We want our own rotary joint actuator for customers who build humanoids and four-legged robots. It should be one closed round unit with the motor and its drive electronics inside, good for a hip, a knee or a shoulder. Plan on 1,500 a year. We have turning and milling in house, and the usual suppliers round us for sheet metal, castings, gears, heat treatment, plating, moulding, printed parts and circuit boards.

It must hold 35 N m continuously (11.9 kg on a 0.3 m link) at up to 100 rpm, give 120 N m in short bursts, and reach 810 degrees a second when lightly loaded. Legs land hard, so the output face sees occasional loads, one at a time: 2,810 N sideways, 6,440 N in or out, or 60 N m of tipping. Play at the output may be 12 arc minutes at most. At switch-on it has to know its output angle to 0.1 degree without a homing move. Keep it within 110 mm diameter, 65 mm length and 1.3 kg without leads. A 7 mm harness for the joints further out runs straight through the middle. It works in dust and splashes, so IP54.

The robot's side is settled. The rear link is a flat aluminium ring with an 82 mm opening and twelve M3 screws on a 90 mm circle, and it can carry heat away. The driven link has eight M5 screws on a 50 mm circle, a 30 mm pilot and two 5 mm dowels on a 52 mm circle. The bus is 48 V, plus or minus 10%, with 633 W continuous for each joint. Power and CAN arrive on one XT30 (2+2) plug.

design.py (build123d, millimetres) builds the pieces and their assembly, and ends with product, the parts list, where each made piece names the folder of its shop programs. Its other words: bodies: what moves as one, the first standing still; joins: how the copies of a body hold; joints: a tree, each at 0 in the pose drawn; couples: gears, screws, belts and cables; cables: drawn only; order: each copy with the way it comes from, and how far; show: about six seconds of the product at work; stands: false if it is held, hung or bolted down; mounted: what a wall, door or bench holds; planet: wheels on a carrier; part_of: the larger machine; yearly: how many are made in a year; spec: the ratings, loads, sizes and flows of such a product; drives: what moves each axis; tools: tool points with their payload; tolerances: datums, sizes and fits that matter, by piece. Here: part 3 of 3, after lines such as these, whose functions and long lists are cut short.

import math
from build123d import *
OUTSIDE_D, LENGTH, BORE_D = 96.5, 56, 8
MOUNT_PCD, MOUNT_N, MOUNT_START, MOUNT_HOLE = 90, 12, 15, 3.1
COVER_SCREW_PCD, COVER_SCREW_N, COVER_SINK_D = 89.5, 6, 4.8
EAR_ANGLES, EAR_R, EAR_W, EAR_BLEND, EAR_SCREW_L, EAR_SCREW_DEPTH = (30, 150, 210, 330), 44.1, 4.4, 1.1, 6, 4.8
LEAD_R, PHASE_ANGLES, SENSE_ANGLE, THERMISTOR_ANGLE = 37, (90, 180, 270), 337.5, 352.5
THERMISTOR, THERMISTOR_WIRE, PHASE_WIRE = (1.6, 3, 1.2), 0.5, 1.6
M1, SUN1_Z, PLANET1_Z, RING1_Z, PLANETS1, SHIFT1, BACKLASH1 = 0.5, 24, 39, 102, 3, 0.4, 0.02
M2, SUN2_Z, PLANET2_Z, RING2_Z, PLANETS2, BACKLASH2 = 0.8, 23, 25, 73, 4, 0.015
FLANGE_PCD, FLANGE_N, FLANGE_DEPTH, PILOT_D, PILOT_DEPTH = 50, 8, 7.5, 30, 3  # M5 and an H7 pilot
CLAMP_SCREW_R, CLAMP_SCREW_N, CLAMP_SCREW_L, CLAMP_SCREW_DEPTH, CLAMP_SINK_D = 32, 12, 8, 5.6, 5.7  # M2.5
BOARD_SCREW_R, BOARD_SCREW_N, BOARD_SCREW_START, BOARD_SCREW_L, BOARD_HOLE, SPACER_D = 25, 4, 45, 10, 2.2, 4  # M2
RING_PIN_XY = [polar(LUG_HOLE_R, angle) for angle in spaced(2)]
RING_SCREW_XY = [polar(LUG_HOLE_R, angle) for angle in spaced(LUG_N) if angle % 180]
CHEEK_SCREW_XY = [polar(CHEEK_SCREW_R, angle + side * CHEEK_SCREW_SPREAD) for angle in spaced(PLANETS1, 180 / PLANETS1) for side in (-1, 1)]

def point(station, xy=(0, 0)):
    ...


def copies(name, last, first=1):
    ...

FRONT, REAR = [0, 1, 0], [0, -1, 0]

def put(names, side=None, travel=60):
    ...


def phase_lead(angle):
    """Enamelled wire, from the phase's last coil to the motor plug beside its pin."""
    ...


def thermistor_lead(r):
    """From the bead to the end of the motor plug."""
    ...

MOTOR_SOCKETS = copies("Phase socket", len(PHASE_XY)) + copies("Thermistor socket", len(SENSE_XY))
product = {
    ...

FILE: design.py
    # 48 V, 12.5 A: from the robot's bus through the power socket to three half bridges, on 670 uF of ceramics (200 uF at 48 V) and a 1.5 kW clamp.
    # Fuse, precharge, stop contactor and braking load are the robot's.
    # 12 V, 0.2 A: step-down converter on the drive board, for the gate drivers.
    # 3.3 V, 0.2 A: second converter, for the controller, CAN, current amplifiers and the encoder board.
    # Motor: each half bridge through its phase socket, a pin of the motor plug and a lead of 2 mm2, 12 A rms rated and 55 A peak. There is no brake.
    # Thermistor: two leads to the motor plug, and through its two small pins to the controller's converter.
    # Both encoders, lamp and zero button: through the 14-pole board connector. CAN: the power socket's two small pins.
    "cables": [*map(phase_lead, PHASE_ANGLES), *[thermistor_lead(LEAD_R + side * THERMISTOR[0] / 4) for side in (-1, 1)]],
    "order": [
        put("Housing-1"),
        put("Stator key-1", REAR),
        put(copies("Ring dowel", len(RING_PIN_XY)), FRONT),
        {"group": "stator", "steps": [put(["Stator core-1", "Stator winding-1", "Motor plug-1"]), put("Thermistor-1", REAR)]},
        put("@stator", REAR),
        {"group": "bearing plate", "steps": [put("Partition-1"), put(["Rotor bearing inner ring-1", "Rotor bearing outer ring-1"], FRONT)]},
        {"group": "rotor set", "steps": [
            put("Rotor cup-1"), put("Sun sleeve-1", FRONT), put("First sun-1", FRONT), put("Rotor magnets-1", FRONT), put("@bearing plate", REAR),
            put("Bearing spacer-1", REAR), put("Wave washer-1", REAR), put(["Rotor bearing inner ring-2", "Rotor bearing outer ring-2"], REAR),
            put("Rotor nut-1", REAR), put("Encoder magnet-1", REAR)]},
        # The rotor goes into the empty housing on a mandrel that stands in the web's bore; the partition's four tapped holes hold it back.
        put("@rotor set", REAR),
        put(copies("Partition screw", len(EAR_ANGLES)), REAR),
        {"group": "rings", "steps": [put("Second ring gear-1"), put("First ring gear-1", REAR), put("Grease shield-1", REAR)]},
        put("@rings", FRONT),
        put(copies("Ring screw", len(RING_SCREW_XY)), FRONT),
        {"group": "first stage", "steps": [
            put("First carrier-1"), put("Second sun-1", FRONT), put("Sun bush-1", FRONT), put(copies("First planet pin", PLANETS1), REAR),
            put(copies("First thrust washer", PLANETS1), REAR), put(copies("First needle set", PLANETS1), REAR), put(copies("First planet", PLANETS1), REAR),
            put(copies("First thrust washer", 2 * PLANETS1, PLANETS1 + 1), REAR), put("Carrier cheek-1", REAR), put(copies("Cheek screw", len(CHEEK_SCREW_XY)), REAR)]},
        # Synthetic gear grease NLGI 1: 2.5 g into the first stage, 3.5 g into the second and the main bearing.
        put("@first stage", FRONT),
        {"group": "gear set", "steps": [
            put("Output carrier-1"), put("Centre tube-1", REAR), put(copies("Second planet pin", PLANETS2) + copies("Carrier dowel", PLANETS2), REAR),
            put(["Main bearing inner ring-1", "Main bearing outer ring-1"], REAR), put("Clamp plate-1", REAR), put(copies("Clamp screw", CLAMP_SCREW_N), REAR),
            put(copies("Second thrust washer", PLANETS2), REAR), put(copies("Second needle cage", PLANETS2), REAR), put(copies("Second planet", PLANETS2), REAR),
            put(copies("Second thrust washer", 2 * PLANETS2, PLANETS2 + 1), REAR), put("Back plate-1", REAR), put(copies("Carrier screw", PLANETS2), REAR)]},
        put("@gear set", FRONT),
        {"group": "front", "steps": [put("Front ring-1"), put("Output seal-1", FRONT)]},
        put("Front O-ring-1", FRONT),
        put("@front", FRONT),
        put(copies("Front screw", MOUNT_N), FRONT),
        {"group": "drive", "steps": [
            put("Drive board-1"), put([*copies("MOSFET", 6), "Service socket-1", "Board socket-1"], REAR), put(["Power socket-1", *MOTOR_SOCKETS], FRONT)]},
        put("@drive", REAR),  # it plugs onto the motor's five pins
        {"group": "encoder", "steps": [put("Encoder board-1"), put("Board header-1", FRONT)]},
        put(copies("Board spacer", BOARD_SCREW_N), REAR),
        put("@encoder", REAR),
        put(copies("Board screw", BOARD_SCREW_N), REAR),
        {"group": "target", "steps": [put("Target hub-1"), put("Tube seal-1", REAR), put("Encoder target-1", REAR)]},
        put("@target", REAR),
        {"group": "cover", "steps": [
            put("Rear cover-1"), put(["Port bezel-1", "Service plug-1", "Small plug-1", "Zero button-1", "Light guide-1", "Label strip-1"], REAR),
            put([*copies("Thermal pad", 3), "Seal sleeve-1", "Cover gasket-1"], FRONT)]},
        put("@cover", REAR),
        put(copies("Cover screw", COVER_SCREW_N), REAR),
    ],
    "show": [{"move": {"output": 90}, "seconds": 1.2}, {"move": {"output": -90}, "seconds": 1.8}, {"move": {"output": 360}, "seconds": 3}],
    "stands": False,
    "mounted": ["Housing-1"],
    "part_of": "robot limb",
    "spec": {"size": [OUTSIDE_D, LENGTH, OUTSIDE_D], "grams": 1186, "volts": 48, "watts": 633, "ip": 54,
             "mates": [["Output carrier-1", f"PCD {FLANGE_PCD}"], ["Housing-1", f"PCD {MOUNT_PCD}"]],
             "loads": [{"joint": "output", "newton_metres": 120}, {"on": "Output carrier-1", "newtons": 2810, "way": [0, 0, -1], "at": point(LENGTH)},
                       *[{"on": "Output carrier-1", "newtons": 6440, "way": way, "at": point(LENGTH)} for way in (REAR, FRONT)]]},
}
